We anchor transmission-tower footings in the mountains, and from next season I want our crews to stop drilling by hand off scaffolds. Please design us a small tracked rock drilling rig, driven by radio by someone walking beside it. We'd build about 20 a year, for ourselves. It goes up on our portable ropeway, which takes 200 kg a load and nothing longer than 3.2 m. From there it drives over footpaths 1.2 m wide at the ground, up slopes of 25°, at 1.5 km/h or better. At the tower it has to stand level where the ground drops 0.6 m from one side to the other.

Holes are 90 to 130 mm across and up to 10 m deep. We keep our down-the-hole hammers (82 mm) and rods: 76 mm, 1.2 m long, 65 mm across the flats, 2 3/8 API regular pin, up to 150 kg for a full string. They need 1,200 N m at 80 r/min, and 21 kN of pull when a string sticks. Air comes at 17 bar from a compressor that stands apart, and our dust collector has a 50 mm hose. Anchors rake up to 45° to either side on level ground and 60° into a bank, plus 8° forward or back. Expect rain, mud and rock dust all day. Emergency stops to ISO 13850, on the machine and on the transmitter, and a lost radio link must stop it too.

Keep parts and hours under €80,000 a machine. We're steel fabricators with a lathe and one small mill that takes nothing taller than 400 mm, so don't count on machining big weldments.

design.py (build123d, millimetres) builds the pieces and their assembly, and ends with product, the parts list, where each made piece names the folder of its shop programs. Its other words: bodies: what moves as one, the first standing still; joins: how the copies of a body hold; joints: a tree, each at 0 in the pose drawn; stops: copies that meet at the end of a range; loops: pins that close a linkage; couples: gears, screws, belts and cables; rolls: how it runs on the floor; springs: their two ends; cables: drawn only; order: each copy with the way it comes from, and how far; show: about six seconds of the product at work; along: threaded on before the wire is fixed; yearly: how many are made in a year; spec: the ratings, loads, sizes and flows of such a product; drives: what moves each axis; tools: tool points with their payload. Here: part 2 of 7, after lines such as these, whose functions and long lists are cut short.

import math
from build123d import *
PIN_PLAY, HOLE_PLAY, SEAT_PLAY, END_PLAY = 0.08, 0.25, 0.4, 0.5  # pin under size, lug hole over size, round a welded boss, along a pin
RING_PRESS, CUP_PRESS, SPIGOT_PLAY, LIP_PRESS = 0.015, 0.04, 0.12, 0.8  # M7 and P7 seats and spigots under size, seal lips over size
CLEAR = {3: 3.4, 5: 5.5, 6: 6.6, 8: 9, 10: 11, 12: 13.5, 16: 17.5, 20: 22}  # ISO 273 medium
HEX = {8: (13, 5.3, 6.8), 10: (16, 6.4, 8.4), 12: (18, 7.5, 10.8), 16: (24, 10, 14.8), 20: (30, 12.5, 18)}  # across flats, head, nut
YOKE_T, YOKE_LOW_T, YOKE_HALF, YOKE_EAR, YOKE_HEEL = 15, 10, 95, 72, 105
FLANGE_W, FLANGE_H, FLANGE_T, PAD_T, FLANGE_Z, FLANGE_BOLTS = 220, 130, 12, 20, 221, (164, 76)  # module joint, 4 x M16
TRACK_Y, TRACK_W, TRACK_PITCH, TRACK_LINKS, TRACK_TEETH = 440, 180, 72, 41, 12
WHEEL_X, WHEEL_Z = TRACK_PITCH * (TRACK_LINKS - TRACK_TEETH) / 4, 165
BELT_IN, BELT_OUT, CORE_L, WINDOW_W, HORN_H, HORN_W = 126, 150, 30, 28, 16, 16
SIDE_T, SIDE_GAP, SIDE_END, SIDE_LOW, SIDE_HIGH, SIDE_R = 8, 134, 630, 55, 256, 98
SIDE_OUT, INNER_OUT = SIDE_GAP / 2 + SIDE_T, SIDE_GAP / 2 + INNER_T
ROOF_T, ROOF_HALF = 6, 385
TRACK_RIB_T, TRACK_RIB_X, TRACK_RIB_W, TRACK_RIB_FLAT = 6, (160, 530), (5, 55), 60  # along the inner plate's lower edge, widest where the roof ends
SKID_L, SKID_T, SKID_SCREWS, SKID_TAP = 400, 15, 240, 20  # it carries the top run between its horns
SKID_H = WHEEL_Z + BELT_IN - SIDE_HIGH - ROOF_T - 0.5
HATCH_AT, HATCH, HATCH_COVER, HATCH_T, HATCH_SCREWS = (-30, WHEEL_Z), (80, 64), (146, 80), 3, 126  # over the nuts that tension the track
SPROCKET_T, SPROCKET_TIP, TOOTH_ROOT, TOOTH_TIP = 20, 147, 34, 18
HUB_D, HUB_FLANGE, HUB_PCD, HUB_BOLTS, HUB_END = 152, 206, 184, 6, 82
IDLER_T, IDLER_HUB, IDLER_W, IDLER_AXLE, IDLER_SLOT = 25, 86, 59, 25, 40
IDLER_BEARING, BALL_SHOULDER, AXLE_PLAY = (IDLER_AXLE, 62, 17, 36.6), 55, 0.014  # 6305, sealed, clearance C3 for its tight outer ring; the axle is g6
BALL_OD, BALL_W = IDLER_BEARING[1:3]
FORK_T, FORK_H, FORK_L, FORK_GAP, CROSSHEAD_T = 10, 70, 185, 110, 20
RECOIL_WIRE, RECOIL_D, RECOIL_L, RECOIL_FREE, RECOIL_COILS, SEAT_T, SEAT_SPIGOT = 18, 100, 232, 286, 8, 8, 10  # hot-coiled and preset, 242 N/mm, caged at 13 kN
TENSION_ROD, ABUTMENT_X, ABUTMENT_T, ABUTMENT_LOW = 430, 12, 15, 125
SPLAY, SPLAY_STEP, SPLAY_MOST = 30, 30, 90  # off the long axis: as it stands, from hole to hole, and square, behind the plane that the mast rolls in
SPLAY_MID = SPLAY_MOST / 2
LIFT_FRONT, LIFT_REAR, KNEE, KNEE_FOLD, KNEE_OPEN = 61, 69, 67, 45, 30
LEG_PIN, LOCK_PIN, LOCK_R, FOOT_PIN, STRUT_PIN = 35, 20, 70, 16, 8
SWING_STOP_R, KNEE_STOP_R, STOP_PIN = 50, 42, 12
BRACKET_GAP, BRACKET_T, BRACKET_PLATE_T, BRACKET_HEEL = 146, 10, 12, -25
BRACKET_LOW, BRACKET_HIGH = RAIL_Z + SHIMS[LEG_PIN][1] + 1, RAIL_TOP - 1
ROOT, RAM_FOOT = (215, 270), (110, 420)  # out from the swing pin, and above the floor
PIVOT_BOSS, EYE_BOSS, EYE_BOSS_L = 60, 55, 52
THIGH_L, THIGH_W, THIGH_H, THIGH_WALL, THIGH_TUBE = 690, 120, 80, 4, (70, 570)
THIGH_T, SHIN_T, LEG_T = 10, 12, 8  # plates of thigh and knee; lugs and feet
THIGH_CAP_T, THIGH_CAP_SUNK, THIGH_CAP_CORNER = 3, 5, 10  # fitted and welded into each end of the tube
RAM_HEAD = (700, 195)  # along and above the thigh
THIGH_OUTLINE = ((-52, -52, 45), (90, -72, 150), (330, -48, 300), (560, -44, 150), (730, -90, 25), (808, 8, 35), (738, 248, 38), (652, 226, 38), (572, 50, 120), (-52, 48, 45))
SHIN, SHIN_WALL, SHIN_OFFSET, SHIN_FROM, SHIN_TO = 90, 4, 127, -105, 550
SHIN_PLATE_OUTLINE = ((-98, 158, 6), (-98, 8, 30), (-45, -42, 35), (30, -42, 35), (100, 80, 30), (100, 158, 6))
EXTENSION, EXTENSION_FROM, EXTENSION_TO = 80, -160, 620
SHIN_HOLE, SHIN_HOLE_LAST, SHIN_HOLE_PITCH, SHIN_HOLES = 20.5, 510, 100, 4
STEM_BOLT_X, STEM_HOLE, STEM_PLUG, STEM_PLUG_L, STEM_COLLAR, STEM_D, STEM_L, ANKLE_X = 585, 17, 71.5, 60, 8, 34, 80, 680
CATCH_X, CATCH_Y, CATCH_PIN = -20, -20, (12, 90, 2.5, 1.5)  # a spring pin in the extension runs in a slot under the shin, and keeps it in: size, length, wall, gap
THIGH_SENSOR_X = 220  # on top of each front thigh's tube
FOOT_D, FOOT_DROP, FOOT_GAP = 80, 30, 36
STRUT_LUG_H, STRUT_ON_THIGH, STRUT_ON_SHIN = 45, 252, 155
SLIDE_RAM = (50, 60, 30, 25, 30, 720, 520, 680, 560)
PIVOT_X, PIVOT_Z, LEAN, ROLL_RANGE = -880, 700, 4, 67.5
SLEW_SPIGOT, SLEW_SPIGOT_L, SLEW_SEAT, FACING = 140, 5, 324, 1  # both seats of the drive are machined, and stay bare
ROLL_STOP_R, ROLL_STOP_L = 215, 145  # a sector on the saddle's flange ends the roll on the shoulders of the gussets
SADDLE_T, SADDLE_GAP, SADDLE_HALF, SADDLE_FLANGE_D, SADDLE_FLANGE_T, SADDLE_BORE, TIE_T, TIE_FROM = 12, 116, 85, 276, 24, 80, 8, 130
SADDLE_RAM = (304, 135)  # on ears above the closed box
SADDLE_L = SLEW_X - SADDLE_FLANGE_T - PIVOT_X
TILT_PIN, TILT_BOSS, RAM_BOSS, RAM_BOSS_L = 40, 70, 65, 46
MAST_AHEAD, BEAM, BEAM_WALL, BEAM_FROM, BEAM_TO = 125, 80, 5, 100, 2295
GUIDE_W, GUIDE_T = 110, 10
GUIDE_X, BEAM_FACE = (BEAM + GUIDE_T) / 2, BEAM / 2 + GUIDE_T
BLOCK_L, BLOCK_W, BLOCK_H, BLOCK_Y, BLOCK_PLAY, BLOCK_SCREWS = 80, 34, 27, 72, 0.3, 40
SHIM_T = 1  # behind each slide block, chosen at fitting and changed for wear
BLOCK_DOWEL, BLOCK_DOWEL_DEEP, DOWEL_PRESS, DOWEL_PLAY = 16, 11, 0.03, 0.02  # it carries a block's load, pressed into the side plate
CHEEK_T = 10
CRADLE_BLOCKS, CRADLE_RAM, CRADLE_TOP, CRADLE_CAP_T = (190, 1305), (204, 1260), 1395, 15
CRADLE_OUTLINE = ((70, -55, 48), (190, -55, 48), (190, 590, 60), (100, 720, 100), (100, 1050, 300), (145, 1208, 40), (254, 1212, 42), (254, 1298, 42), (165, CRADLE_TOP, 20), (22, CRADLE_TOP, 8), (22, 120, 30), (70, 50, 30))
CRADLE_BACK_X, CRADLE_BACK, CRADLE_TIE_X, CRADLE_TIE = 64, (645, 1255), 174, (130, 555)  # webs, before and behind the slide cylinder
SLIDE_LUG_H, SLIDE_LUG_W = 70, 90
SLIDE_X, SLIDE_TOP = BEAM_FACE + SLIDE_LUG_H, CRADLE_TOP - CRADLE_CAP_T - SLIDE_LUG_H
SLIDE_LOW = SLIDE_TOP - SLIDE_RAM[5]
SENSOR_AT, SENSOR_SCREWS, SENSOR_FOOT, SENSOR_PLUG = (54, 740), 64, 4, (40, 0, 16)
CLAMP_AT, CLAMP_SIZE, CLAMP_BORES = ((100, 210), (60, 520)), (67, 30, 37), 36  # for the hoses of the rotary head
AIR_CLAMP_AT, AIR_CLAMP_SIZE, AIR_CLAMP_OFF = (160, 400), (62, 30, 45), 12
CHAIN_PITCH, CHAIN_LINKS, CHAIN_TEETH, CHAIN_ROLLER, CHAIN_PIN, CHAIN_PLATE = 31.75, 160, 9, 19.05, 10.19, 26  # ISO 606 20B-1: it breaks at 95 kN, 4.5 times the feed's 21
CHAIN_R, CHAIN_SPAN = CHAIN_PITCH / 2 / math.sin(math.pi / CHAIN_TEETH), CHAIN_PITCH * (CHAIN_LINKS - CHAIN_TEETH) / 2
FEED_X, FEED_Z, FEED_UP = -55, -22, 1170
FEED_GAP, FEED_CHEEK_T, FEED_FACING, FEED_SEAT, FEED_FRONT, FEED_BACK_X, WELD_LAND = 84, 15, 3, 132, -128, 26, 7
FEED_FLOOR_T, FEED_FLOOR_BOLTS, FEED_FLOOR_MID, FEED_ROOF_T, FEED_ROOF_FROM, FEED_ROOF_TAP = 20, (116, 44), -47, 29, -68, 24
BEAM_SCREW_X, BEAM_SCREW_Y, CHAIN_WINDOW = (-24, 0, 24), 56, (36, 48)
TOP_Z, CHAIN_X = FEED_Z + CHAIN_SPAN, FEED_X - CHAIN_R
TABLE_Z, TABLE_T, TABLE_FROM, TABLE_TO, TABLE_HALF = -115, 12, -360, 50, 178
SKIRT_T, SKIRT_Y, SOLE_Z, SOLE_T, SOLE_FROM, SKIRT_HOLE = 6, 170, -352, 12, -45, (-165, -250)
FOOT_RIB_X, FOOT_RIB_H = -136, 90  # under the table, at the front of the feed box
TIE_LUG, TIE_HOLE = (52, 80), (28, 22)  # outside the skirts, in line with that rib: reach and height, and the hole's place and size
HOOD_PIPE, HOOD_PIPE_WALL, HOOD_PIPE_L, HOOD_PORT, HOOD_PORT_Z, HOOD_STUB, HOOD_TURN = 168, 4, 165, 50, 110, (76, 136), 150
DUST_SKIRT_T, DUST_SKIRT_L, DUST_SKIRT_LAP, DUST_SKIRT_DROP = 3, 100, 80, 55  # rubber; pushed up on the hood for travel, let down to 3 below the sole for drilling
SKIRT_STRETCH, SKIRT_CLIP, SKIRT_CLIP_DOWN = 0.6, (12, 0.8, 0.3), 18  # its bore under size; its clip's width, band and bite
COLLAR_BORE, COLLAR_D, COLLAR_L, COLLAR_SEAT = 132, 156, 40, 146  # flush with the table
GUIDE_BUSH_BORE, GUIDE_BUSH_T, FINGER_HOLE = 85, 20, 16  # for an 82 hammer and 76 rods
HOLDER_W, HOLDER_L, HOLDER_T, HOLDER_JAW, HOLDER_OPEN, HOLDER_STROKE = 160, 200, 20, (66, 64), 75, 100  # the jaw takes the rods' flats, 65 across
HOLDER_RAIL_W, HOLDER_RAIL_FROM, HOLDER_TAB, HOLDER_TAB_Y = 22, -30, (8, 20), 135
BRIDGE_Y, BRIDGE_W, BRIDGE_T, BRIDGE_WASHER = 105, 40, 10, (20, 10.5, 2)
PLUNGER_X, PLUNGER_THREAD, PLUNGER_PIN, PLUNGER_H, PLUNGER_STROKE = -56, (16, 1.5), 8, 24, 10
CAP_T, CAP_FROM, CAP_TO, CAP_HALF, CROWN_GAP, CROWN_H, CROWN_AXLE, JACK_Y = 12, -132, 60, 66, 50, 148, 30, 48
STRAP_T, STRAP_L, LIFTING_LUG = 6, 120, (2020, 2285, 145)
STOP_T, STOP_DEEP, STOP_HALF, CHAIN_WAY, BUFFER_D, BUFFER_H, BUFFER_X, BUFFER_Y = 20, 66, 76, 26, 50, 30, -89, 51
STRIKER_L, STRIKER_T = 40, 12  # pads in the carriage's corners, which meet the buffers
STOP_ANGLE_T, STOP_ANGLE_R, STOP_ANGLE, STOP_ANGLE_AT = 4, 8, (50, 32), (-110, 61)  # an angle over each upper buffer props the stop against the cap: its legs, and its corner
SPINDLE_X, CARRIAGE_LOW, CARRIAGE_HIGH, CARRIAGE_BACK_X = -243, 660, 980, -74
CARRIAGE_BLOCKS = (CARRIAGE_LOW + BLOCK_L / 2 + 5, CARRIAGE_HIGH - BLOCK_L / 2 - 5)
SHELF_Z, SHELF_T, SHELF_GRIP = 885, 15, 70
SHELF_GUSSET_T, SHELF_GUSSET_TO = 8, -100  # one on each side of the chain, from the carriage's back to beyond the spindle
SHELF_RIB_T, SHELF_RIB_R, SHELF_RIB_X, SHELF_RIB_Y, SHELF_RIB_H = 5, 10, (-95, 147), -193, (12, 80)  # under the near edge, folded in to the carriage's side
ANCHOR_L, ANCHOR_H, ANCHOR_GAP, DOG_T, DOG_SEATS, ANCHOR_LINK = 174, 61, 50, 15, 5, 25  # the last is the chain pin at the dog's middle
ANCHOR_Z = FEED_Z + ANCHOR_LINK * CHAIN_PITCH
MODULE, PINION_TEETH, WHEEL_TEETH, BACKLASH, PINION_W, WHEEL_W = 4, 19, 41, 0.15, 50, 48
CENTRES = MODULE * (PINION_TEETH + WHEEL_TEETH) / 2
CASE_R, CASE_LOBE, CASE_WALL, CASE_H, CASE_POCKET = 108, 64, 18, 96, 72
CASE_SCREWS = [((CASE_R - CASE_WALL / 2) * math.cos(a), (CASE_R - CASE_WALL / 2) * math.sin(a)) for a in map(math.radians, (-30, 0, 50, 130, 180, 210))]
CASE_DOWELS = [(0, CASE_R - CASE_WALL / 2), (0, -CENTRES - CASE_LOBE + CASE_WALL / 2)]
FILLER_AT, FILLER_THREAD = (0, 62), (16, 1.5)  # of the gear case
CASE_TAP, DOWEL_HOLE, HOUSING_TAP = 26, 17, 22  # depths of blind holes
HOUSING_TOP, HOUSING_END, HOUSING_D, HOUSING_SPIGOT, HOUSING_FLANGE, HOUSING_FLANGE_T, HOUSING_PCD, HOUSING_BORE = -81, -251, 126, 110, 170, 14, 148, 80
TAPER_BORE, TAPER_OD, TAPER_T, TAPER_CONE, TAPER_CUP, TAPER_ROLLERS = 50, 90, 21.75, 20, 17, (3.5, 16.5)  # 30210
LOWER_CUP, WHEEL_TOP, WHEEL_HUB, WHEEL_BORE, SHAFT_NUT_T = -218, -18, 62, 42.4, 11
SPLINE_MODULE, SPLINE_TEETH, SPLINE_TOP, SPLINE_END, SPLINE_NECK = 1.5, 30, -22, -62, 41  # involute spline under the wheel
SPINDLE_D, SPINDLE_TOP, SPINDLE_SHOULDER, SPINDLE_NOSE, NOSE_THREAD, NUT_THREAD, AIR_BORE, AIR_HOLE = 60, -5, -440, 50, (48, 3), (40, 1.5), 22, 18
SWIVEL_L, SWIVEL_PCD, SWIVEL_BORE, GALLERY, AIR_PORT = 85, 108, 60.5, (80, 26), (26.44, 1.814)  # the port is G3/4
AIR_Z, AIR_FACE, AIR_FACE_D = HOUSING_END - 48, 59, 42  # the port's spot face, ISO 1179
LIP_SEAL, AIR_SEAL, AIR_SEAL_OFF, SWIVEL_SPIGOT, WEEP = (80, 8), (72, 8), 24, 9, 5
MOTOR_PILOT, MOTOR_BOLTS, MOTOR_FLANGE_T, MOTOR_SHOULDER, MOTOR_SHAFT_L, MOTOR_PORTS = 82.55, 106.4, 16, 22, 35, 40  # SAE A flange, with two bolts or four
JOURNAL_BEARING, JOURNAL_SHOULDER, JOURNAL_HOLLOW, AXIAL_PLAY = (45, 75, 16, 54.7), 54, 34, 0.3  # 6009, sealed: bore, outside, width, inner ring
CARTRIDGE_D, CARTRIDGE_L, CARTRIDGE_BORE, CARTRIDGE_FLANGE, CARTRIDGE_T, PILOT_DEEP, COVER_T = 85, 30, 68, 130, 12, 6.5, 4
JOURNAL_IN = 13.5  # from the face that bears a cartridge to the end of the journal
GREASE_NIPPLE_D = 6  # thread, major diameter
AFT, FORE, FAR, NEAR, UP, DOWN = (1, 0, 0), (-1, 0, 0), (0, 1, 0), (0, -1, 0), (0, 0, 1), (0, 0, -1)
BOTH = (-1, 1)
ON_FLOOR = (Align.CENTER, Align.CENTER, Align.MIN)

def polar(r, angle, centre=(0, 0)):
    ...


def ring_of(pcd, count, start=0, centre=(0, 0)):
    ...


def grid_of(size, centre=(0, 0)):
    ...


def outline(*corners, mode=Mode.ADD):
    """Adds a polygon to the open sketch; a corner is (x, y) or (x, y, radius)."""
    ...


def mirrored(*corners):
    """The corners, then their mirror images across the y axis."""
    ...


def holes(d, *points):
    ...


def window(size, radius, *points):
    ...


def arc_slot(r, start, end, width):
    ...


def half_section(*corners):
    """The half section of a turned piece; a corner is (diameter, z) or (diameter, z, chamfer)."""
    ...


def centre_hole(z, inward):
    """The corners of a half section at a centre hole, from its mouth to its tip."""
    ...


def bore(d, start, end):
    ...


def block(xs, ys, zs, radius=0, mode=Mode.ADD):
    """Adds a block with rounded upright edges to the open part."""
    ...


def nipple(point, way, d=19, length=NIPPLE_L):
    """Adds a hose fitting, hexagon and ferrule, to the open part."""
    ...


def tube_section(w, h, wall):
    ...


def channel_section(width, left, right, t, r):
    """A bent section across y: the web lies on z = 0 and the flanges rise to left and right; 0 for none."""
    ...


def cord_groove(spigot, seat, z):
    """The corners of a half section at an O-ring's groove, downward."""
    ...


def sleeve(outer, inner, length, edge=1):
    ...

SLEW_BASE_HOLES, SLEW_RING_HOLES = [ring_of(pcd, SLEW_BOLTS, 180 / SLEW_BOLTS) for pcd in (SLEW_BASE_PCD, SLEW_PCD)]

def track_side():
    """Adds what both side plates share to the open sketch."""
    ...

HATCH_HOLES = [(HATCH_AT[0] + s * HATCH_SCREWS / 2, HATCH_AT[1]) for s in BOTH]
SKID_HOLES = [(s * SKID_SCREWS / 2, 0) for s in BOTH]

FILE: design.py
def make_track_outer_plate():
    with BuildPart() as plate:
        with BuildSketch() as side:
            track_side()
            holes(2 * SPROCKET_TIP + 16, (WHEEL_X, WHEEL_Z))
            fillet(side.vertices().sort_by(Axis.X)[-2:], 6)
            window(HATCH, 12, HATCH_AT)
            holes(8, *HATCH_HOLES)  # tapped M8
        extrude(amount=SIDE_T)
    return plate.part


def make_track_roof():
    with BuildPart() as plate:
        with BuildSketch():
            RectangleRounded(2 * ROOF_HALF, 2 * SIDE_OUT - SIDE_T, 5)
            holes(CLEAR[8], *SKID_HOLES)
        extrude(amount=ROOF_T)
    return plate.part


def make_track_rib():
    """It stiffens the inner plate where that carries the travel drive beyond the roof; y points inboard from the plate."""
    (front, rear), (tip, wide) = TRACK_RIB_X, TRACK_RIB_W
    with BuildPart() as rib:
        with BuildSketch():
            outline((front, 0), (rear, 0), (rear, tip), (ROOF_HALF + TRACK_RIB_FLAT / 2, wide, 60), (ROOF_HALF - TRACK_RIB_FLAT / 2, wide, 60), (front, tip))
        extrude(amount=TRACK_RIB_T)
    return rib.part


def make_track_skid():
    with BuildPart() as skid:
        with BuildSketch():
            outline(*mirrored((SKID_L / 2, 0), (SKID_L / 2, SKID_H - 16, 4), (SKID_L / 2 - 50, SKID_H, 80)))
        extrude(amount=SKID_T)
        for x, _ in SKID_HOLES:
            bore(8, (x, 0, SKID_T / 2), (x, SKID_TAP, SKID_T / 2))  # tapped M8
    return skid.part


def make_hatch_cover():
    with BuildPart() as cover:
        with BuildSketch():
            with Locations(HATCH_AT):
                RectangleRounded(*HATCH_COVER, 8)
            holes(CLEAR[8], *HATCH_HOLES)
        extrude(amount=HATCH_T)
    return cover.part


def make_track_pad():
    with BuildPart() as plate:
        with BuildSketch():
            outline(*mirrored((FLANGE_W / 2, -FLANGE_H / 2, 12), (FLANGE_W / 2, FLANGE_H / 2, 12)))
            holes(16, *grid_of(FLANGE_BOLTS))  # tapped M16
        extrude(amount=PAD_T)
    return plate.part


def make_spring_abutment():
    with BuildPart() as plate:
        with BuildSketch():
            outline(*mirrored((SIDE_GAP / 2, ABUTMENT_LOW), (SIDE_GAP / 2, SIDE_HIGH)))
            holes(CLEAR[20], (0, WHEEL_Z))
        extrude(amount=ABUTMENT_T)
    return plate.part


def make_track_sprocket():
    with BuildPart() as sprocket:
        with BuildSketch():
            Circle(BELT_IN)
            with PolarLocations(0, TRACK_TEETH):
                outline((BELT_IN - 5, -TOOTH_ROOT / 2), (SPROCKET_TIP, -TOOTH_TIP / 2, 6), (SPROCKET_TIP, TOOTH_TIP / 2, 6), (BELT_IN - 5, TOOTH_ROOT / 2))
            holes(HUB_D + SEAT_PLAY, (0, 0))
            holes(CLEAR[10], *ring_of(HUB_PCD, HUB_BOLTS))
        extrude(amount=SPROCKET_T)
    return sprocket.part


def make_idler_wheel():
    with BuildPart() as wheel:
        with BuildSketch():
            Circle(BELT_IN)
            holes(IDLER_HUB + SEAT_PLAY, (0, 0))
            holes(40, *ring_of(BELT_IN + IDLER_HUB / 2, 6))
        extrude(amount=IDLER_T)
    return wheel.part


def make_idler_hub():
    end, seat = IDLER_W / 2, BALL_OD - RING_PRESS
    with BuildPart() as hub:
        revolve(half_section((seat, -end, 0.5), (IDLER_HUB, -end, 1), (IDLER_HUB, end, 1), (seat, end, 0.5), (seat, end - BALL_W),
                             (BALL_SHOULDER, end - BALL_W), (BALL_SHOULDER, BALL_W - end), (seat, BALL_W - end)), Axis.Z)
    return hub.part


def make_idler_spacer():
    """One lies between the inner rings, and one on each side, with 1 of play in the fork."""
    return sleeve(34, IDLER_AXLE + HOLE_PLAY, IDLER_W - 2 * BALL_W, 0.3)


def make_fork_arm():
    with BuildPart() as plate:
        with BuildSketch():
            outline((-FORK_H / 2, -FORK_H / 2, 30), (FORK_L + CROSSHEAD_T + 8, -FORK_H / 2, 3), (FORK_L + CROSSHEAD_T + 8, FORK_H / 2, 3), (-FORK_H / 2, FORK_H / 2, 30))
            holes(IDLER_AXLE + HOLE_PLAY, (0, 0))
        extrude(amount=FORK_T)
    return plate.part


def make_fork_crosshead():
    with BuildPart() as plate:
        with BuildSketch():
            Rectangle(FORK_GAP, FORK_H)
            holes(CLEAR[20], (0, 0))
        extrude(amount=CROSSHEAD_T)
    return plate.part


def make_spring_seat():
    spigot = RECOIL_D - 2 * RECOIL_WIRE - 1
    with BuildPart() as seat:
        revolve(half_section((21, 0, 0.5), (RECOIL_D, 0, 1), (RECOIL_D, SEAT_T), (spigot, SEAT_T), (spigot, SEAT_T + SEAT_SPIGOT, 1), (21, SEAT_T + SEAT_SPIGOT, 0.5)), Axis.Z)
    return seat.part


def make_recoil_spring():
    with BuildPart() as spring:
        Cylinder(RECOIL_D / 2, RECOIL_L, align=ON_FLOOR)
        Cylinder(RECOIL_D / 2 - RECOIL_WIRE, RECOIL_L, align=ON_FLOOR, mode=Mode.SUBTRACT)
    return spring.part


# ---------------------------------------------------------------- legs
def make_bracket_plate():
    """Top and bottom of a leg bracket, with four holes for the spring bolt and the slot that ends the swing."""
    half = BRACKET_GAP / 2
    with BuildPart() as plate:
        with BuildSketch():
            outline((YOKE_EAR, -half), (YOKE_EAR, half), (-LOCK_R - 2, half, 20), (-LOCK_R - 30, 18, 40), (-LOCK_R - 30, -18, 40), (-LOCK_R - 2, -half, 20))
            holes(PIVOT_BOSS + SEAT_PLAY, (0, 0))
            holes(LOCK_PIN + HOLE_PLAY, *[polar(-LOCK_R, a - SPLAY_MID) for a in range(0, SPLAY_MOST + 1, SPLAY_STEP)])
            arc_slot(SWING_STOP_R, -SPLAY_MID, SPLAY_MID, STOP_PIN + HOLE_PLAY)
        extrude(amount=BRACKET_PLATE_T)
    return plate.part


def make_bracket_side():
    with BuildPart() as plate:
        with BuildSketch():
            outline((BRACKET_HEEL, BRACKET_LOW, 4), (115, BRACKET_LOW, 20), (175, ROOT[1] - 62, 40), (ROOT[0] + 62, ROOT[1] - 52, 45), (ROOT[0] + 52, ROOT[1] + 40, 45), (145, BRACKET_HIGH, 45), (BRACKET_HEEL, BRACKET_HIGH, 4))
            holes(LEG_PIN + HOLE_PLAY, ROOT, RAM_FOOT)
        extrude(amount=BRACKET_T)
    return plate.part


KNEE_STOP = (THIGH_L + KNEE_STOP_R, 0)


def make_thigh_plate():
    with BuildPart() as plate:
        with BuildSketch():
            outline(*THIGH_OUTLINE)
            holes(PIVOT_BOSS + SEAT_PLAY, (0, 0))
            holes(EYE_BOSS + SEAT_PLAY, RAM_HEAD)
            holes(LEG_PIN + HOLE_PLAY, (THIGH_L, 0))
            holes(LOCK_PIN + HOLE_PLAY, (THIGH_L + LOCK_R, 0))
            holes(STOP_PIN + HOLE_PLAY, KNEE_STOP)
        extrude(amount=THIGH_T)
    return plate.part


THIGH_SENSOR_HOLES = [(s * SENSOR_SCREWS / 2, THIGH_SENSOR_X - THIGH_TUBE[0]) for s in BOTH]


def make_thigh_tube():
    with BuildPart() as tube:
        extrude(tube_section(THIGH_W, THIGH_H, THIGH_WALL), THIGH_TUBE[1] - THIGH_TUBE[0])
        for x, z in THIGH_SENSOR_HOLES:
            bore(6, (x, THIGH_H / 2, z), (x, 0, z))  # tapped M6
    return tube.part


def make_thigh_cap():
    """It keeps the tube square when a side load on the foot twists the thigh; the cut corners vent and drain the box."""
    x, y = [size / 2 - THIGH_WALL for size in (THIGH_W, THIGH_H)]
    with BuildPart() as cap:
        with BuildSketch():
            outline(*mirrored((x - THIGH_CAP_CORNER, -y), (x, THIGH_CAP_CORNER - y), (x, y - THIGH_CAP_CORNER), (x - THIGH_CAP_CORNER, y)))
        extrude(amount=THIGH_CAP_T)
    return cap.part


def make_strut_lug():
    with BuildPart() as plate:
        with BuildSketch():
            outline(*mirrored((24, -STRUT_LUG_H), (12, 14, 11)))
            holes(STRUT_PIN + HOLE_PLAY, (0, 0))
        extrude(amount=LEG_T)
    return plate.part


def make_shin_plate():
    """The knee is at the origin; three holes take the lock pin, and the slot ends the knee's travel."""
    now = 180 - KNEE
    with BuildPart() as plate:
        with BuildSketch():
            outline(*SHIN_PLATE_OUTLINE)
            holes(LEG_PIN + HOLE_PLAY, (0, 0))
            holes(LOCK_PIN + HOLE_PLAY, *[polar(LOCK_R, a) for a in (now - KNEE_OPEN, now, now + KNEE_FOLD)])
            arc_slot(KNEE_STOP_R, now - KNEE_OPEN, now + KNEE_FOLD, STOP_PIN + HOLE_PLAY)
        extrude(amount=SHIN_T)
    return plate.part


SHIN_HOLE_X = [SHIN_HOLE_LAST - k * SHIN_HOLE_PITCH for k in range(SHIN_HOLES)]
DRAWN_IN, DRAWN_OUT = SHIN_TO - STEM_BOLT_X + HEX[16][0] / 2, (SHIN_HOLES - 1) * SHIN_HOLE_PITCH
CATCH_SLOT = (CATCH_X + DRAWN_IN - 2 - SHIN_FROM, CATCH_X + DRAWN_OUT - SHIN_FROM)


def make_shin_tube():
    with BuildPart() as tube:
        extrude(tube_section(SHIN, SHIN, SHIN_WALL), SHIN_TO - SHIN_FROM)
        for x in SHIN_HOLE_X:
            bore(SHIN_HOLE, (-SHIN, 0, x - SHIN_FROM), (SHIN, 0, x - SHIN_FROM))
        with BuildSketch(Plane.XZ):
            with Locations((CATCH_Y, sum(CATCH_SLOT) / 2)):
                SlotCenterToCenter(CATCH_SLOT[1] - CATCH_SLOT[0], CATCH_PIN[0] + HOLE_PLAY, rotation=90)
        extrude(amount=SHIN, dir=NEAR, mode=Mode.SUBTRACT)
    return tube.part


def make_extension_tube():
    with BuildPart() as tube:
        extrude(tube_section(EXTENSION, EXTENSION, SHIN_WALL), EXTENSION_TO - EXTENSION_FROM)
        for d, x in [(CLEAR[16], STEM_BOLT_X)] + [(SHIN_HOLE, x) for x in SHIN_HOLE_X]:
            bore(d, (-SHIN, 0, x - EXTENSION_FROM), (SHIN, 0, x - EXTENSION_FROM))
        bore(CATCH_PIN[0], (CATCH_Y, -SHIN, CATCH_X - EXTENSION_FROM), (CATCH_Y, SHIN, CATCH_X - EXTENSION_FROM))
    return tube.part


def make_foot_stem():
    """Its collar bears on the end of the extension, at z = 0."""
    with BuildPart() as stem:
        revolve(half_section((0, -STEM_PLUG_L), (STEM_PLUG, -STEM_PLUG_L, 2), (STEM_PLUG, 0), (EXTENSION - 2, 0), (EXTENSION - 2, STEM_COLLAR, 1), (STEM_D, STEM_COLLAR), (STEM_D, STEM_L, 4), (0, STEM_L)), Axis.Z)
        for d, x in ((STEM_HOLE, STEM_BOLT_X), (FOOT_PIN + HOLE_PLAY, ANKLE_X)):
            bore(d, (-SHIN, 0, x - EXTENSION_TO), (SHIN, 0, x - EXTENSION_TO))
    return stem.part


def make_foot_pad():
    with BuildPart() as plate:
        with BuildSketch():
            Circle(FOOT_D / 2)
        extrude(amount=LEG_T)
    return plate.part


def make_foot_lug():
    with BuildPart() as plate:
        with BuildSketch():
            outline(*mirrored((23, -FOOT_DROP), (19, 19, 16)))
            holes(FOOT_PIN + HOLE_PLAY, (0, 0))
        extrude(amount=LEG_T)
    return plate.part


# ---------------------------------------------------------------- saddle and cradle
def make_saddle_flange():
    """The slewing ring lies on its top; +y is up in the machine."""
    with BuildPart() as plate:
        with BuildSketch():
            Circle(SADDLE_FLANGE_D / 2)
            outline((0, 0), (*polar(ROLL_STOP_R, ROLL_RANGE), 6), (*polar(ROLL_STOP_R, 180 - ROLL_RANGE), 6))
            holes(SADDLE_BORE, (0, 0))
            holes(CLEAR[16], *SLEW_RING_HOLES)
        extrude(amount=SADDLE_FLANGE_T)
        bore(SLEW_SPIGOT, (0, 0, SADDLE_FLANGE_T), (0, 0, SADDLE_FLANGE_T - SLEW_SPIGOT_L - 1))
    return plate.part


def make_saddle_plate():
    """With roof and floor, two of them make a closed box that carries the roll's torque."""
    x, z = SADDLE_RAM
    with BuildPart() as plate:
        with BuildSketch():
            outline((-55, -52, 48), (115, -SADDLE_HALF, 50), (SADDLE_L, -SADDLE_HALF), (SADDLE_L, SADDLE_HALF), (x + 58, SADDLE_HALF, 12), (x + 46, z + 50, 45), (x - 40, z + 50, 45), (x - 110, SADDLE_HALF, 60),
                    (115, SADDLE_HALF, 50), (-55, 52, 48))
            holes(TILT_BOSS + SEAT_PLAY, (0, 0))
            holes(RAM_BOSS + SEAT_PLAY, SADDLE_RAM)
        extrude(amount=SADDLE_T)
    return plate.part


def tie(length, width, thick=TIE_T):
    with BuildPart() as plate:
        with BuildSketch():
            Rectangle(length, width, align=(Align.MIN, Align.CENTER))
        extrude(amount=thick)
    return plate.part


def make_saddle_tie():
    """Roof and floor of the saddle."""
    return tie(SADDLE_L - TIE_FROM, SADDLE_GAP)


def block_screws(x, heights):
    return [(x, z + s * BLOCK_SCREWS / 2) for z in heights for s in BOTH]


SENSOR_HOLES = [(SENSOR_AT[0], SENSOR_AT[1] + s * SENSOR_SCREWS / 2) for s in BOTH]
CRADLE_DOWELS, CARRIAGE_DOWELS = [(GUIDE_X, z) for z in CRADLE_BLOCKS], [(-GUIDE_X, z) for z in CARRIAGE_BLOCKS]


def make_cradle_plate():
    with BuildPart() as plate:
        with BuildSketch():
            outline(*CRADLE_OUTLINE)
            holes(TILT_PIN + HOLE_PLAY, (MAST_AHEAD, 0), CRADLE_RAM)
            holes(CLEAR[10], *block_screws(GUIDE_X, CRADLE_BLOCKS))
            holes(BLOCK_DOWEL, *CRADLE_DOWELS)  # reamed
            holes(44, (SLIDE_X, SLIDE_TOP), (SLIDE_X, SLIDE_LOW))  # let the slide pins in
            holes(6, *SENSOR_HOLES)  # tapped M6
            holes(8, *CLAMP_AT, AIR_CLAMP_AT)  # tapped M8
        extrude(amount=CHEEK_T)
    return plate.part


def make_cradle_back():
    return tie(CRADLE_BACK[1] - CRADLE_BACK[0], 2 * BLOCK_Y)


def make_cradle_tie():
    return tie(CRADLE_TIE[1] - CRADLE_TIE[0], 2 * BLOCK_Y)


def make_cradle_cap():
    return tie(SLIDE_X + SLIDE_LUG_W / 2 - CRADLE_BACK_X, 2 * BLOCK_Y, CRADLE_CAP_T)


def make_slide_lug():
    with BuildPart() as plate:
        with BuildSketch():
            outline(*mirrored((SLIDE_LUG_W / 2 - 5, -SLIDE_LUG_H), (26, 26, 24)))
            holes(SLIDE_RAM[3] + HOLE_PLAY, (0, 0))
        extrude(amount=CHEEK_T)
    return plate.part


BLOCK_FLOOR, BLOCK_GROOVE = BLOCK_Y - SHIM_T - GUIDE_W / 2 - BLOCK_PLAY, GUIDE_T + 2 * BLOCK_PLAY
BLOCK_HOLES, BLOCK_SOCKET = [(s * BLOCK_SCREWS / 2, 0) for s in BOTH], BLOCK_DOWEL + DOWEL_PRESS + DOWEL_PLAY


def make_slide_block():
    """Its groove runs on the edge of a guide flange."""
    with BuildPart() as slide:
        Box(BLOCK_L, BLOCK_W, BLOCK_H, align=ON_FLOOR)
        with Locations((0, 0, BLOCK_FLOOR)):
            Box(BLOCK_L, BLOCK_GROOVE, BLOCK_H, align=ON_FLOOR, mode=Mode.SUBTRACT)
        for x, y in BLOCK_HOLES:
            bore(10, (x, y, 0), (x, y, BLOCK_FLOOR))  # tapped M10
        bore(BLOCK_SOCKET, (0, 0, 0), (0, 0, BLOCK_DOWEL_DEEP))
        bore(GREASE_NIPPLE_D, (0, 0, 0), (0, 0, BLOCK_FLOOR))  # for the grease
    return slide.part


def make_block_dowel():
    """It takes a slide block's 14 kN in shear, at 80 MPa. Its bore is tapped M6 for the grease nipple, and to draw it out."""
    d, length = BLOCK_DOWEL + DOWEL_PRESS, CHEEK_T + SHIM_T + BLOCK_DOWEL_DEEP
    with BuildPart() as dowel:
        revolve(half_section((GREASE_NIPPLE_D, 0), (d, 0, 0.5), (d, length, 0.5), (GREASE_NIPPLE_D, length)), Axis.Z)
    return dowel.part


def make_block_shim():
    with BuildPart() as shim:
        with BuildSketch():
            RectangleRounded(BLOCK_L, BLOCK_W, 3)
            holes(CLEAR[10], *BLOCK_HOLES)
            holes(CLEAR[BLOCK_DOWEL], (0, 0))
        extrude(amount=SHIM_T)
    return shim.part


# ---------------------------------------------------------------- mast
def make_beam_tube():
    with BuildPart() as tube:
        extrude(tube_section(BEAM, BEAM, BEAM_WALL), BEAM_TO - BEAM_FROM)
    return tube.part


def make_guide_flange():
    """Bright flat bar, welded along both corners of the beam, front and back; tube and flanges bend as one section, at 50 MPa under full pull.
    The beam is straightened after welding, to 0.3 in a metre."""
    with BuildPart() as bar:
        with BuildSketch():
            Rectangle(GUIDE_T, GUIDE_W)
        extrude(amount=BEAM_TO - BEAM_FROM)
    return bar.part


MOTOR_HOLES = ring_of(MOTOR_BOLTS, 4, 45)
FEED_BOLTS = [(FEED_X + x, FEED_Z + z) for x, z in MOTOR_HOLES]
FEED_FLOOR_TOP, FEED_ROOF_Z = TABLE_Z + FEED_FLOOR_T, BEAM_FROM - STOP_T - FEED_ROOF_T
FEED_FLOOR_HOLES, BEAM_SCREWS = grid_of(FEED_FLOOR_BOLTS, (FEED_FLOOR_MID, 0)), [(x, s * BEAM_SCREW_Y) for s in BOTH for x in BEAM_SCREW_X]
BUFFER_AT = [(BUFFER_X, s * BUFFER_Y) for s in BOTH]
BUFFER_EAR = [(-BEAM_FACE - STOP_DEEP, STOP_HALF, 20), (-BEAM_FACE - STOP_DEEP, CHAIN_WAY, 6), (CHAIN_X + CHAIN_WAY, CHAIN_WAY, 6)]


def beam_joint(*front):
    """Adds the plan of a plate at the beam's lower end to the open sketch, with its window for the chain's return; its rear corners pass between the cradle's plates."""
    half = [(BEAM_FACE, GUIDE_W / 2 + WELD_LAND, 6), (BEAM_SCREW_X[-1] - 4, STOP_HALF, 10), *front]
    outline(*half, *[(x, -y, r) for x, y, r in reversed(half)])
    window(CHAIN_WINDOW, 5, (FEED_X + CHAIN_R, 0))


def make_beam_flange():
    """Tube and guide flanges are welded to it all round; its ears carry the lower buffers."""
    with BuildPart() as plate:
        with BuildSketch():
            beam_joint(*BUFFER_EAR)
            holes(CLEAR[12], *BEAM_SCREWS)
            holes(10, *BUFFER_AT)  # tapped M10
        extrude(amount=STOP_T)
    return plate.part


def make_feed_roof():
    with BuildPart() as plate:
        with BuildSketch():
            beam_joint((FEED_ROOF_FROM, STOP_HALF, 10))
        extrude(amount=FEED_ROOF_T)
        for x, y in BEAM_SCREWS:
            bore(12, (x, y, FEED_ROOF_T), (x, y, FEED_ROOF_T - FEED_ROOF_TAP))  # tapped M12
    return plate.part


def make_feed_cheek():
    """Each carries one bearing of the feed sprocket, on a milled seat; the origin is on the sprocket's axis, midway between floor and roof."""
    front, rear, half = FEED_FRONT - FEED_X, BEAM_FACE - WELD_LAND - FEED_X, FEED_Z - FEED_FLOOR_TOP
    with BuildPart() as plate:
        with BuildSketch():
            outline((front, -half, 6), (rear, -half), (rear, half), (front, half, 6))
            holes(CARTRIDGE_D, (0, 0))
            holes(12, *MOTOR_HOLES)  # tapped M12
        extrude(amount=FEED_CHEEK_T)
        bore(FEED_SEAT, (0, 0, FEED_CHEEK_T), (0, 0, FEED_CHEEK_T - FEED_FACING))
    return plate.part


def make_feed_back():
    return tie(FEED_ROOF_Z - FEED_FLOOR_TOP, FEED_GAP)


def make_feed_floor():
    front = FEED_FRONT - WELD_LAND
    with BuildPart() as plate:
        with BuildSketch():
            with Locations(((front + BEAM_FACE) / 2, 0)):
                RectangleRounded(BEAM_FACE - front, FEED_GAP + 2 * (FEED_CHEEK_T + WELD_LAND), 6)
            holes(16, *FEED_FLOOR_HOLES)  # tapped M16
        extrude(amount=FEED_FLOOR_T)
    return plate.part


def make_bearing_cartridge():
    """It slips over a bearing and centres a motor; the flange bears on z = 0."""
    seat, spigot, floor = JOURNAL_BEARING[1] + 0.02, CARTRIDGE_D - 0.04, AXIAL_PLAY - JOURNAL_IN
    with BuildPart() as cartridge:
        revolve(half_section((seat, -CARTRIDGE_L, 1), (spigot, -CARTRIDGE_L, 1), (spigot, 0), (CARTRIDGE_FLANGE, 0, 1), (CARTRIDGE_FLANGE, CARTRIDGE_T, 1), (MOTOR_PILOT, CARTRIDGE_T, 0.5),
                             (MOTOR_PILOT, CARTRIDGE_T - PILOT_DEEP), (CARTRIDGE_BORE, CARTRIDGE_T - PILOT_DEEP), (CARTRIDGE_BORE, floor), (seat, floor)), Axis.Z)
        for x, y in MOTOR_HOLES:
            bore(CLEAR[12], (x, y, 0), (x, y, CARTRIDGE_T))
    return cartridge.part


def make_bearing_cover():
    with BuildPart() as cover:
        with BuildSketch():
            Circle(CARTRIDGE_FLANGE / 2)
            holes(CLEAR[12], *MOTOR_HOLES)
        extrude(amount=COVER_T)
    return cover.part


def make_foot_table():
    """The origin is on the spindle's axis."""
    with BuildPart() as plate:
        with BuildSketch():
            front, back = TABLE_FROM - SPINDLE_X, TABLE_TO - SPINDLE_X
            outline((front, -TABLE_HALF, 20), (back, -TABLE_HALF, 8), (back, TABLE_HALF, 8), (front, TABLE_HALF, 20))
            holes(COLLAR_D + SEAT_PLAY, (0, 0))
            holes(CLEAR[16], *[(x - SPINDLE_X, y) for x, y in FEED_FLOOR_HOLES])
        extrude(amount=TABLE_T)
    return plate.part


HOLDER_RAIL_X = HOLDER_W / 2 + END_PLAY + HOLDER_RAIL_W / 2
BRIDGE_SCREWS = [(s * HOLDER_RAIL_X, BRIDGE_Y) for s in BOTH]
PLUNGER_HOLES = [(PLUNGER_X, BRIDGE_Y + k * HOLDER_STROKE) for k in (0, 1)]


def make_holding_fork():
    """Pushed onto a rod's flats, it carries the string and holds it against the head's 1.5 kN m; drawn open, about the spindle's axis."""
    half, jaw, end, root = HOLDER_W / 2, HOLDER_JAW[0] / 2, HOLDER_OPEN + HOLDER_L, HOLDER_OPEN + HOLDER_JAW[1]
    notch, notch_end = half - HOLDER_TAB[0], HOLDER_TAB_Y + HOLDER_TAB[1] + HOLDER_STROKE
    with BuildPart() as fork:
        with BuildSketch():
            outline(*mirrored((jaw, root, 12), (jaw, HOLDER_OPEN, 4), (half, HOLDER_OPEN, 6), (half, HOLDER_TAB_Y), (notch, HOLDER_TAB_Y), (notch, notch_end), (half, notch_end), (half, end, 10)))
            window((90, 30), 14, (0, end - 30))  # for the hand
            holes(PLUNGER_PIN + END_PLAY, *PLUNGER_HOLES)
        extrude(amount=HOLDER_T)
    return fork.part


def make_holder_rail():
    """It backs a prong of the fork, and its tab ends the stroke both ways; the origin is on its screw."""
    half, low, high, tab = HOLDER_RAIL_W / 2, HOLDER_RAIL_FROM - BRIDGE_Y, TABLE_HALF - 6 - BRIDGE_Y, HOLDER_TAB_Y - BRIDGE_Y
    tip = -half - HOLDER_TAB[0]
    with BuildPart() as rail:
        with BuildSketch():
            outline((half, low, 4), (half, high, 4), (-half, high, 4), (-half, tab + HOLDER_TAB[1]), (tip, tab + HOLDER_TAB[1]), (tip, tab), (-half, tab), (-half, low, 4))
            holes(10, (0, 0))  # tapped M10
        extrude(amount=HOLDER_T)
    return rail.part


def make_holder_bridge():
    with BuildPart() as bridge:
        with BuildSketch():
            with Locations((0, BRIDGE_Y)):
                RectangleRounded(2 * HOLDER_RAIL_X + HOLDER_RAIL_W + 6, BRIDGE_W, 8)
            holes(CLEAR[10], *BRIDGE_SCREWS)
            holes(PLUNGER_THREAD[0], PLUNGER_HOLES[0])  # tapped M16 x 1.5
        extrude(amount=BRIDGE_T)
    return bridge.part

def make_foot_skirt():
    top, back = TABLE_Z - TABLE_T, TABLE_TO - 6
    with BuildPart() as plate:
        with BuildSketch():
            outline((-322, top), (-314, -262, 15), (SOLE_FROM, SOLE_Z), (back, SOLE_Z), (back, top))
            holes(44, SKIRT_HOLE)
        extrude(amount=SKIRT_T)
    return plate.part


def make_foot_back():
    return tie(TABLE_Z - TABLE_T - SOLE_Z, 2 * (SKIRT_Y - SKIRT_T), SKIRT_T)


def make_foot_rib():
    return tie(FOOT_RIB_H, 2 * (SKIRT_Y - SKIRT_T), SKIRT_T)


def make_tie_lug():
    """A chain from a rock bolt is shackled to it, and pulls in its plane."""
    (reach, high), (out, d) = TIE_LUG, TIE_HOLE
    with BuildPart() as plate:
        with BuildSketch():
            outline((0, -high / 2), (reach, -high / 4, 18), (reach, high / 4, 18), (0, high / 2))
            holes(d, (out, 0))
        extrude(amount=CHEEK_T)
    return plate.part


def make_foot_sole():
    return tie(TABLE_TO - SOLE_FROM, 2 * TABLE_HALF, SOLE_T)


def make_dust_hood():
    with BuildPart() as pipe:
        with BuildSketch():
            Circle(HOOD_PIPE / 2)
            Circle(HOOD_PIPE / 2 - HOOD_PIPE_WALL, mode=Mode.SUBTRACT)
        extrude(amount=HOOD_PIPE_L)
        bore(HOOD_PORT, (0, 0, HOOD_PORT_Z), (HOOD_PIPE, 0, HOOD_PORT_Z))  # for the hose of a dust collector
    return pipe.part


DUST_SKIRT_TOP = TABLE_Z - TABLE_T - HOOD_PIPE_L + DUST_SKIRT_LAP


def make_dust_skirt():
    """Let down, it meets the rock before the sole does, and folds to its shape."""
    return flat_ring(HOOD_PIPE + 2 * DUST_SKIRT_T, HOOD_PIPE - SKIRT_STRETCH, DUST_SKIRT_L)


def make_skirt_clip():
    wide, band, bite = SKIRT_CLIP
    r = HOOD_PIPE / 2 + DUST_SKIRT_T - bite
    with BuildPart() as clip:
        add(flat_ring(2 * (r + band), 2 * r, wide))
        block((r + band / 2, r + 12), (-11, 11), (0, wide), 2)  # the worm's housing
        nipple((r + 6.5, 11, wide / 2), FAR, 6, 10)
    return clip.part


def make_dust_stub():
    with BuildPart() as pipe:
        with BuildSketch():
            Circle(HOOD_PORT / 2)
            holes(HOOD_PORT - 4, (0, 0))
        extrude(amount=HOOD_STUB[1] - HOOD_STUB[0])
    return pipe.part


def make_guide_collar():
    """It passes bits up to 130, and seats the two guide bushes; its top lies on z = 0."""
    ledge = -GUIDE_BUSH_T - 1
    with BuildPart() as collar:
        revolve(half_section((COLLAR_SEAT, 0, 1), (COLLAR_D, 0, 1), (COLLAR_D, -COLLAR_L, 1), (COLLAR_BORE, -COLLAR_L, 3), (COLLAR_BORE, ledge), (COLLAR_SEAT, ledge)), Axis.Z)
    return collar.part


def make_guide_bush():
    """Two of them are dropped in round the hammer to start a hole; they are lifted out to pass the bit, and before the last 145 of the feed."""
    outer = COLLAR_SEAT / 2 - HOLE_PLAY
    with BuildPart() as bush:
        with BuildSketch():
            Circle(outer)
            holes(GUIDE_BUSH_BORE, (0, 0))
            with Locations((END_PLAY, 0)):
                Rectangle(COLLAR_D, COLLAR_D, align=(Align.MAX, Align.CENTER), mode=Mode.SUBTRACT)
            holes(FINGER_HOLE, ((COLLAR_BORE + GUIDE_BUSH_BORE) / 4 + 3, 0))
        extrude(amount=GUIDE_BUSH_T)
    return bush.part


FEED_STOP_Z = CARRIAGE_HIGH + FEED_UP + BUFFER_H
STOP_ANGLE_L = BEAM_TO - FEED_STOP_Z - STOP_T


def make_stop_angle():
    """Drawn as it lies on the brake, with the origin in the middle of its corner; the short leg stands up."""
    side, front = STOP_ANGLE
    with BuildPart() as angle:
        extrude(channel_section(side, front, 0, STOP_ANGLE_T, STOP_ANGLE_R).moved(Pos(0, side / 2, 0)), STOP_ANGLE_L / 2, both=True)
    return angle.part


def make_crown_cap():
    with BuildPart() as plate:
        with BuildSketch():
            outline((CAP_FROM, -CAP_HALF, 8), (CAP_TO, -CAP_HALF, 8), (CAP_TO, CAP_HALF, 8), (CAP_FROM, CAP_HALF, 8))
            window(CHAIN_WINDOW, 5, *[(FEED_X + s * CHAIN_R, 0) for s in BOTH])  # for both runs of the chain
        extrude(amount=CAP_T)
    return plate.part


def make_crown_cheek():
    low = BEAM_TO + CAP_T
    with BuildPart() as plate:
        with BuildSketch():
            outline((CAP_FROM + 10, low), (CAP_TO - 10, low), (CAP_TO - 16, low + CROWN_H - 35, 30), (FEED_X + 45, low + CROWN_H, 30), (CAP_FROM + 10, low + CROWN_H, 30))
            with Locations((FEED_X, TOP_Z)):
                SlotCenterToCenter(30, CROWN_AXLE + HOLE_PLAY, rotation=90, mode=Mode.SUBTRACT)  # to tension the chain
        extrude(amount=CHEEK_T)
    return plate.part


def make_crown_axle():
    """Two jack screws in its ends lift it to tension the chain."""
    d = CROWN_AXLE - PIN_PLAY
    with BuildPart() as axle:
        revolve(half_section((0, CAP_HALF), (d, CAP_HALF, 1), (d, -CAP_HALF, 1), *centre_hole(-CAP_HALF, 1)), Axis.Z)
        for s in BOTH:
            bore(12, (-d, 0, s * JACK_Y), (d, 0, s * JACK_Y))  # tapped M12
    return axle.part


def make_crown_strap():
    return tie(STRAP_L, 2 * BEAM_FACE - GUIDE_T, STRAP_T)


def make_lifting_lug():
    low, high, out = LIFTING_LUG
    with BuildPart() as plate:
        with BuildSketch():
            outline((BEAM_FACE, low), (out - 20, low, 15), (out, high, 15), (BEAM_FACE, high))
            holes(30, (BEAM_FACE + 35, high - 60))  # for a shackle
        extrude(amount=CHEEK_T)
    return plate.part


def make_feed_stop():
    """It carries a buffer on each side of the chain."""
    half = [(-BEAM_FACE, GUIDE_W / 2 - 5), (BUFFER_X + 20, STOP_HALF, 10), *BUFFER_EAR]
    with BuildPart() as plate:
        with BuildSketch():
            outline(*half, *[(x, -y, *r) for x, y, *r in reversed(half)])
            holes(10, *BUFFER_AT)  # tapped M10
        extrude(amount=STOP_T)
    return plate.part


# ---------------------------------------------------------------- carriage and rotary head
KEEPERS = [(CHAIN_X - CHAIN_PLATE / 2 - STOP_PIN / 2 - END_PLAY, ANCHOR_Z + s * 1.5 * CHAIN_PITCH) for s in BOTH]


def make_carriage_side():
    """The shelf is welded into its notch."""
    nose, toe, top = CARRIAGE_BACK_X - SHELF_GRIP, CARRIAGE_BACK_X - STRIKER_L - 6, SHELF_Z + SHELF_T + HOLE_PLAY
    with BuildPart() as plate:
        with BuildSketch():
            outline((-22, CARRIAGE_LOW, 6), (-22, CARRIAGE_HIGH, 6), (toe, CARRIAGE_HIGH, 6), (nose, top + 30, 20), (nose, top), (CARRIAGE_BACK_X, top),
                    (CARRIAGE_BACK_X, SHELF_Z), (nose, SHELF_Z), (nose, CARRIAGE_LOW + 50, 25), (toe, CARRIAGE_LOW, 6))
            holes(BLOCK_DOWEL, *CARRIAGE_DOWELS)  # reamed
            holes(CLEAR[10], *block_screws(-GUIDE_X, CARRIAGE_BLOCKS))
            holes(26, *KEEPERS)  # lets the keeper pins and their circlips in
        extrude(amount=CHEEK_T)
    return plate.part


def make_carriage_back():
    return tie(CARRIAGE_HIGH - CARRIAGE_LOW, 2 * BLOCK_Y, CHEEK_T)


def make_striker():
    return tie(STRIKER_L, BLOCK_Y - CHAIN_WAY, STRIKER_T)


def make_chain_dog():
    """A straight row of sprocket teeth, by which the chain carries the carriage."""
    tip, root = CHAIN_X - CHAIN_ROLLER / 2, CHAIN_X + CHAIN_ROLLER / 2 + 1
    with BuildPart() as dog:
        with BuildSketch():
            outline((CARRIAGE_BACK_X, ANCHOR_Z - ANCHOR_L / 2 - 10), (CARRIAGE_BACK_X, ANCHOR_Z + ANCHOR_L / 2 + 10), (root, ANCHOR_Z + ANCHOR_L / 2 + 10), (root, ANCHOR_Z + ANCHOR_L / 2 - 2), (tip, ANCHOR_Z + ANCHOR_L / 2 - 2),
                    (tip, ANCHOR_Z - ANCHOR_L / 2 + 2), (root, ANCHOR_Z - ANCHOR_L / 2 + 2), (root, ANCHOR_Z - ANCHOR_L / 2 - 10))
            with Locations(*[(CHAIN_X - 10, ANCHOR_Z + (k - DOG_SEATS // 2) * CHAIN_PITCH) for k in range(DOG_SEATS)]):
                SlotCenterToCenter(20, CHAIN_ROLLER + HOLE_PLAY, mode=Mode.SUBTRACT)
        extrude(amount=DOG_T)
    return dog.part


def make_chain_anchor():
    """Two of them flank the chain; their pins keep it in the dog's teeth."""
    with BuildPart() as plate:
        with BuildSketch():
            low, high, front = ANCHOR_Z - ANCHOR_L / 2 + 15, ANCHOR_Z + ANCHOR_L / 2 - 15, CARRIAGE_BACK_X - ANCHOR_H
            outline((CARRIAGE_BACK_X, low), (CARRIAGE_BACK_X, high), (front, high, 10), (front, low, 10))
            holes(STOP_PIN + HOLE_PLAY, *KEEPERS)
        extrude(amount=CHEEK_T)
    return plate.part


HEAD_BOLTS = [(x, y - CENTRES) for x, y in MOTOR_HOLES]


def make_shelf():
    """The origin is on the spindle's axis; the gear case hangs below and the motor stands on top."""
    back, near, corner = CARRIAGE_BACK_X - SPINDLE_X, SHELF_RIB_Y - WELD_LAND, SHELF_RIB_X[1] + WELD_LAND
    with BuildPart() as plate:
        with BuildSketch():
            outline((-CASE_R - 2, CASE_R + 4, 30), (-CASE_R - 2, near, 12), (corner, near, 20), (back, -BLOCK_Y - 22, 10),
                    (back, -CHAIN_WAY), (back - 48, -CHAIN_WAY, 8), (back - 48, CHAIN_WAY, 8), (back, CHAIN_WAY), (back, CASE_R + 4, 10))
            holes(CARTRIDGE_D, (0, -CENTRES))
            holes(12, *HEAD_BOLTS)  # tapped M12
            holes(CLEAR[8], *CASE_SCREWS)
            holes(8, *CASE_DOWELS)
            holes(FILLER_THREAD[0], FILLER_AT)  # tapped M16 x 1.5
        extrude(amount=SHELF_T)
    return plate.part


def make_shelf_gusset():
    """It stands on the shelf, and its top is welded under an upper striker, which ties it to the carriage's side."""
    low, high, toe = SHELF_Z + SHELF_T, CARRIAGE_HIGH - STRIKER_T, SPINDLE_X + SHELF_GUSSET_TO
    with BuildPart() as plate:
        with BuildSketch():
            outline((CARRIAGE_BACK_X, low), (CARRIAGE_BACK_X, high), (CARRIAGE_BACK_X - SHELF_GRIP - 20, high, 60), (toe, low + 8), (toe, low))
        extrude(amount=SHELF_GUSSET_T)
    return plate.part


def make_shelf_rib():
    """Drawn as it lies on the brake: x points up to the shelf, y runs to the rear from the spindle's axis, and z inward."""
    (front, rear), (tip, deep) = SHELF_RIB_X, SHELF_RIB_H
    with BuildPart() as rib:
        section = channel_section(rear - front, 0, -SHELF_RIB_Y - BLOCK_Y - CHEEK_T, SHELF_RIB_T, SHELF_RIB_R)
        extrude(section.moved(Pos(0, (front + rear) / 2, 0)), deep, dir=FORE)
        with BuildSketch():
            outline((-tip, front), (-deep, rear - 50), (-deep, front))
        extrude(amount=SHELF_RIB_T, dir=UP, mode=Mode.SUBTRACT)
    return rib.part


HOUSING_SCREWS, SWIVEL_SCREWS = ring_of(HOUSING_PCD, 6), ring_of(SWIVEL_PCD, 4, 45)


def case_plan(inset=0):
    """The gear case seen from above: round the wheel and round the pinion."""
    with BuildSketch(mode=Mode.PRIVATE) as plan:
        Circle(CASE_R - inset)
        with Locations((0, -CENTRES)):
            Circle(CASE_LOBE - inset)
        for s in BOTH:
            fillet(plan.vertices().sort_by_distance((s * CASE_LOBE / 2, -CENTRES * 2 / 3, 0))[0], 70 if inset == 0 else 12)
    return plan.sketch


PINION_TOP, PINION_END = SHELF_T - JOURNAL_IN, -CASE_POCKET - 1 - JOURNAL_BEARING[2]
PINION_FACE, PINION_SEAT = WHEEL_TOP + (PINION_W - WHEEL_W) / 2, PINION_END - AXIAL_PLAY


def make_gear_case():
    """It is filled with semi-fluid grease; its rim and the motor's flange are bedded in anaerobic sealant."""
    with BuildPart() as case:
        extrude(case_plan(), CASE_H, dir=DOWN)
        extrude(case_plan(CASE_WALL), CASE_POCKET, dir=DOWN, mode=Mode.SUBTRACT)
        revolve(half_section((0, 0), (HOUSING_SPIGOT, 0), (HOUSING_SPIGOT, 1 - CASE_H), (HOUSING_SPIGOT + 2, -CASE_H), (0, -CASE_H)), Axis.Z, mode=Mode.SUBTRACT)
        bore(JOURNAL_BEARING[1], (0, -CENTRES, 0), (0, -CENTRES, PINION_SEAT))  # the pinion's lower bearing
        bore(CARTRIDGE_BORE, (0, -CENTRES, 0), (0, -CENTRES, PINION_SEAT - 1))
        for x, y in CASE_SCREWS:
            bore(8, (x, y, 0), (x, y, -CASE_TAP))  # tapped M8
        for x, y in HOUSING_SCREWS:
            bore(10, (x, y, -CASE_POCKET), (x, y, -CASE_H))  # tapped M10, sealed with thread locker
        for x, y in CASE_DOWELS:
            bore(8, (x, y, 0), (x, y, -DOWEL_HOLE))
    return case.part


CUP_SEAT = TAPER_OD - CUP_PRESS
HOUSING_CORD, SWIVEL_CORD = (HOUSING_TOP - CASE_H) / 2, HOUSING_END + SWIVEL_SPIGOT / 2


def make_bearing_housing():
    flange, upper, spigot = -CASE_H - HOUSING_FLANGE_T, HOUSING_TOP - TAPER_T, HOUSING_SPIGOT - SPIGOT_PLAY
    with BuildPart() as housing:
        revolve(half_section((CUP_SEAT, HOUSING_TOP, 1), (spigot, HOUSING_TOP, 1), *cord_groove(spigot, HOUSING_SPIGOT, HOUSING_CORD), (spigot, -CASE_H), (HOUSING_FLANGE, -CASE_H, 1), (HOUSING_FLANGE, flange, 1), (HOUSING_D, flange),
                             (HOUSING_D, HOUSING_END, 1), (CUP_SEAT, HOUSING_END, 1), (CUP_SEAT, LOWER_CUP), (HOUSING_BORE, LOWER_CUP), (HOUSING_BORE, upper), (CUP_SEAT, upper)), Axis.Z)
        for x, y in HOUSING_SCREWS:
            bore(CLEAR[10], (x, y, -CASE_H), (x, y, flange))
        for x, y in SWIVEL_SCREWS:
            bore(8, (x, y, HOUSING_END), (x, y, HOUSING_END + HOUSING_TAP))  # tapped M8
    return housing.part


SPINDLE_END, LOWER_CONE = SPINDLE_SHOULDER - SPINDLE_NOSE, LOWER_CUP - TAPER_T
CONE_SEAT, CONE_SLIP, JOURNAL = TAPER_BORE + 0.016, TAPER_BORE - 0.016, JOURNAL_BEARING[0] + 0.008  # m6 for the lower cone; g6 for the upper one, which the nut sets; k5
SPLINE_D = SPLINE_MODULE * (SPLINE_TEETH + 2)
WEEP_Z = (HOUSING_END - LIP_SEAL[1] + AIR_Z + AIR_SEAL_OFF + AIR_SEAL[1] / 2) / 2
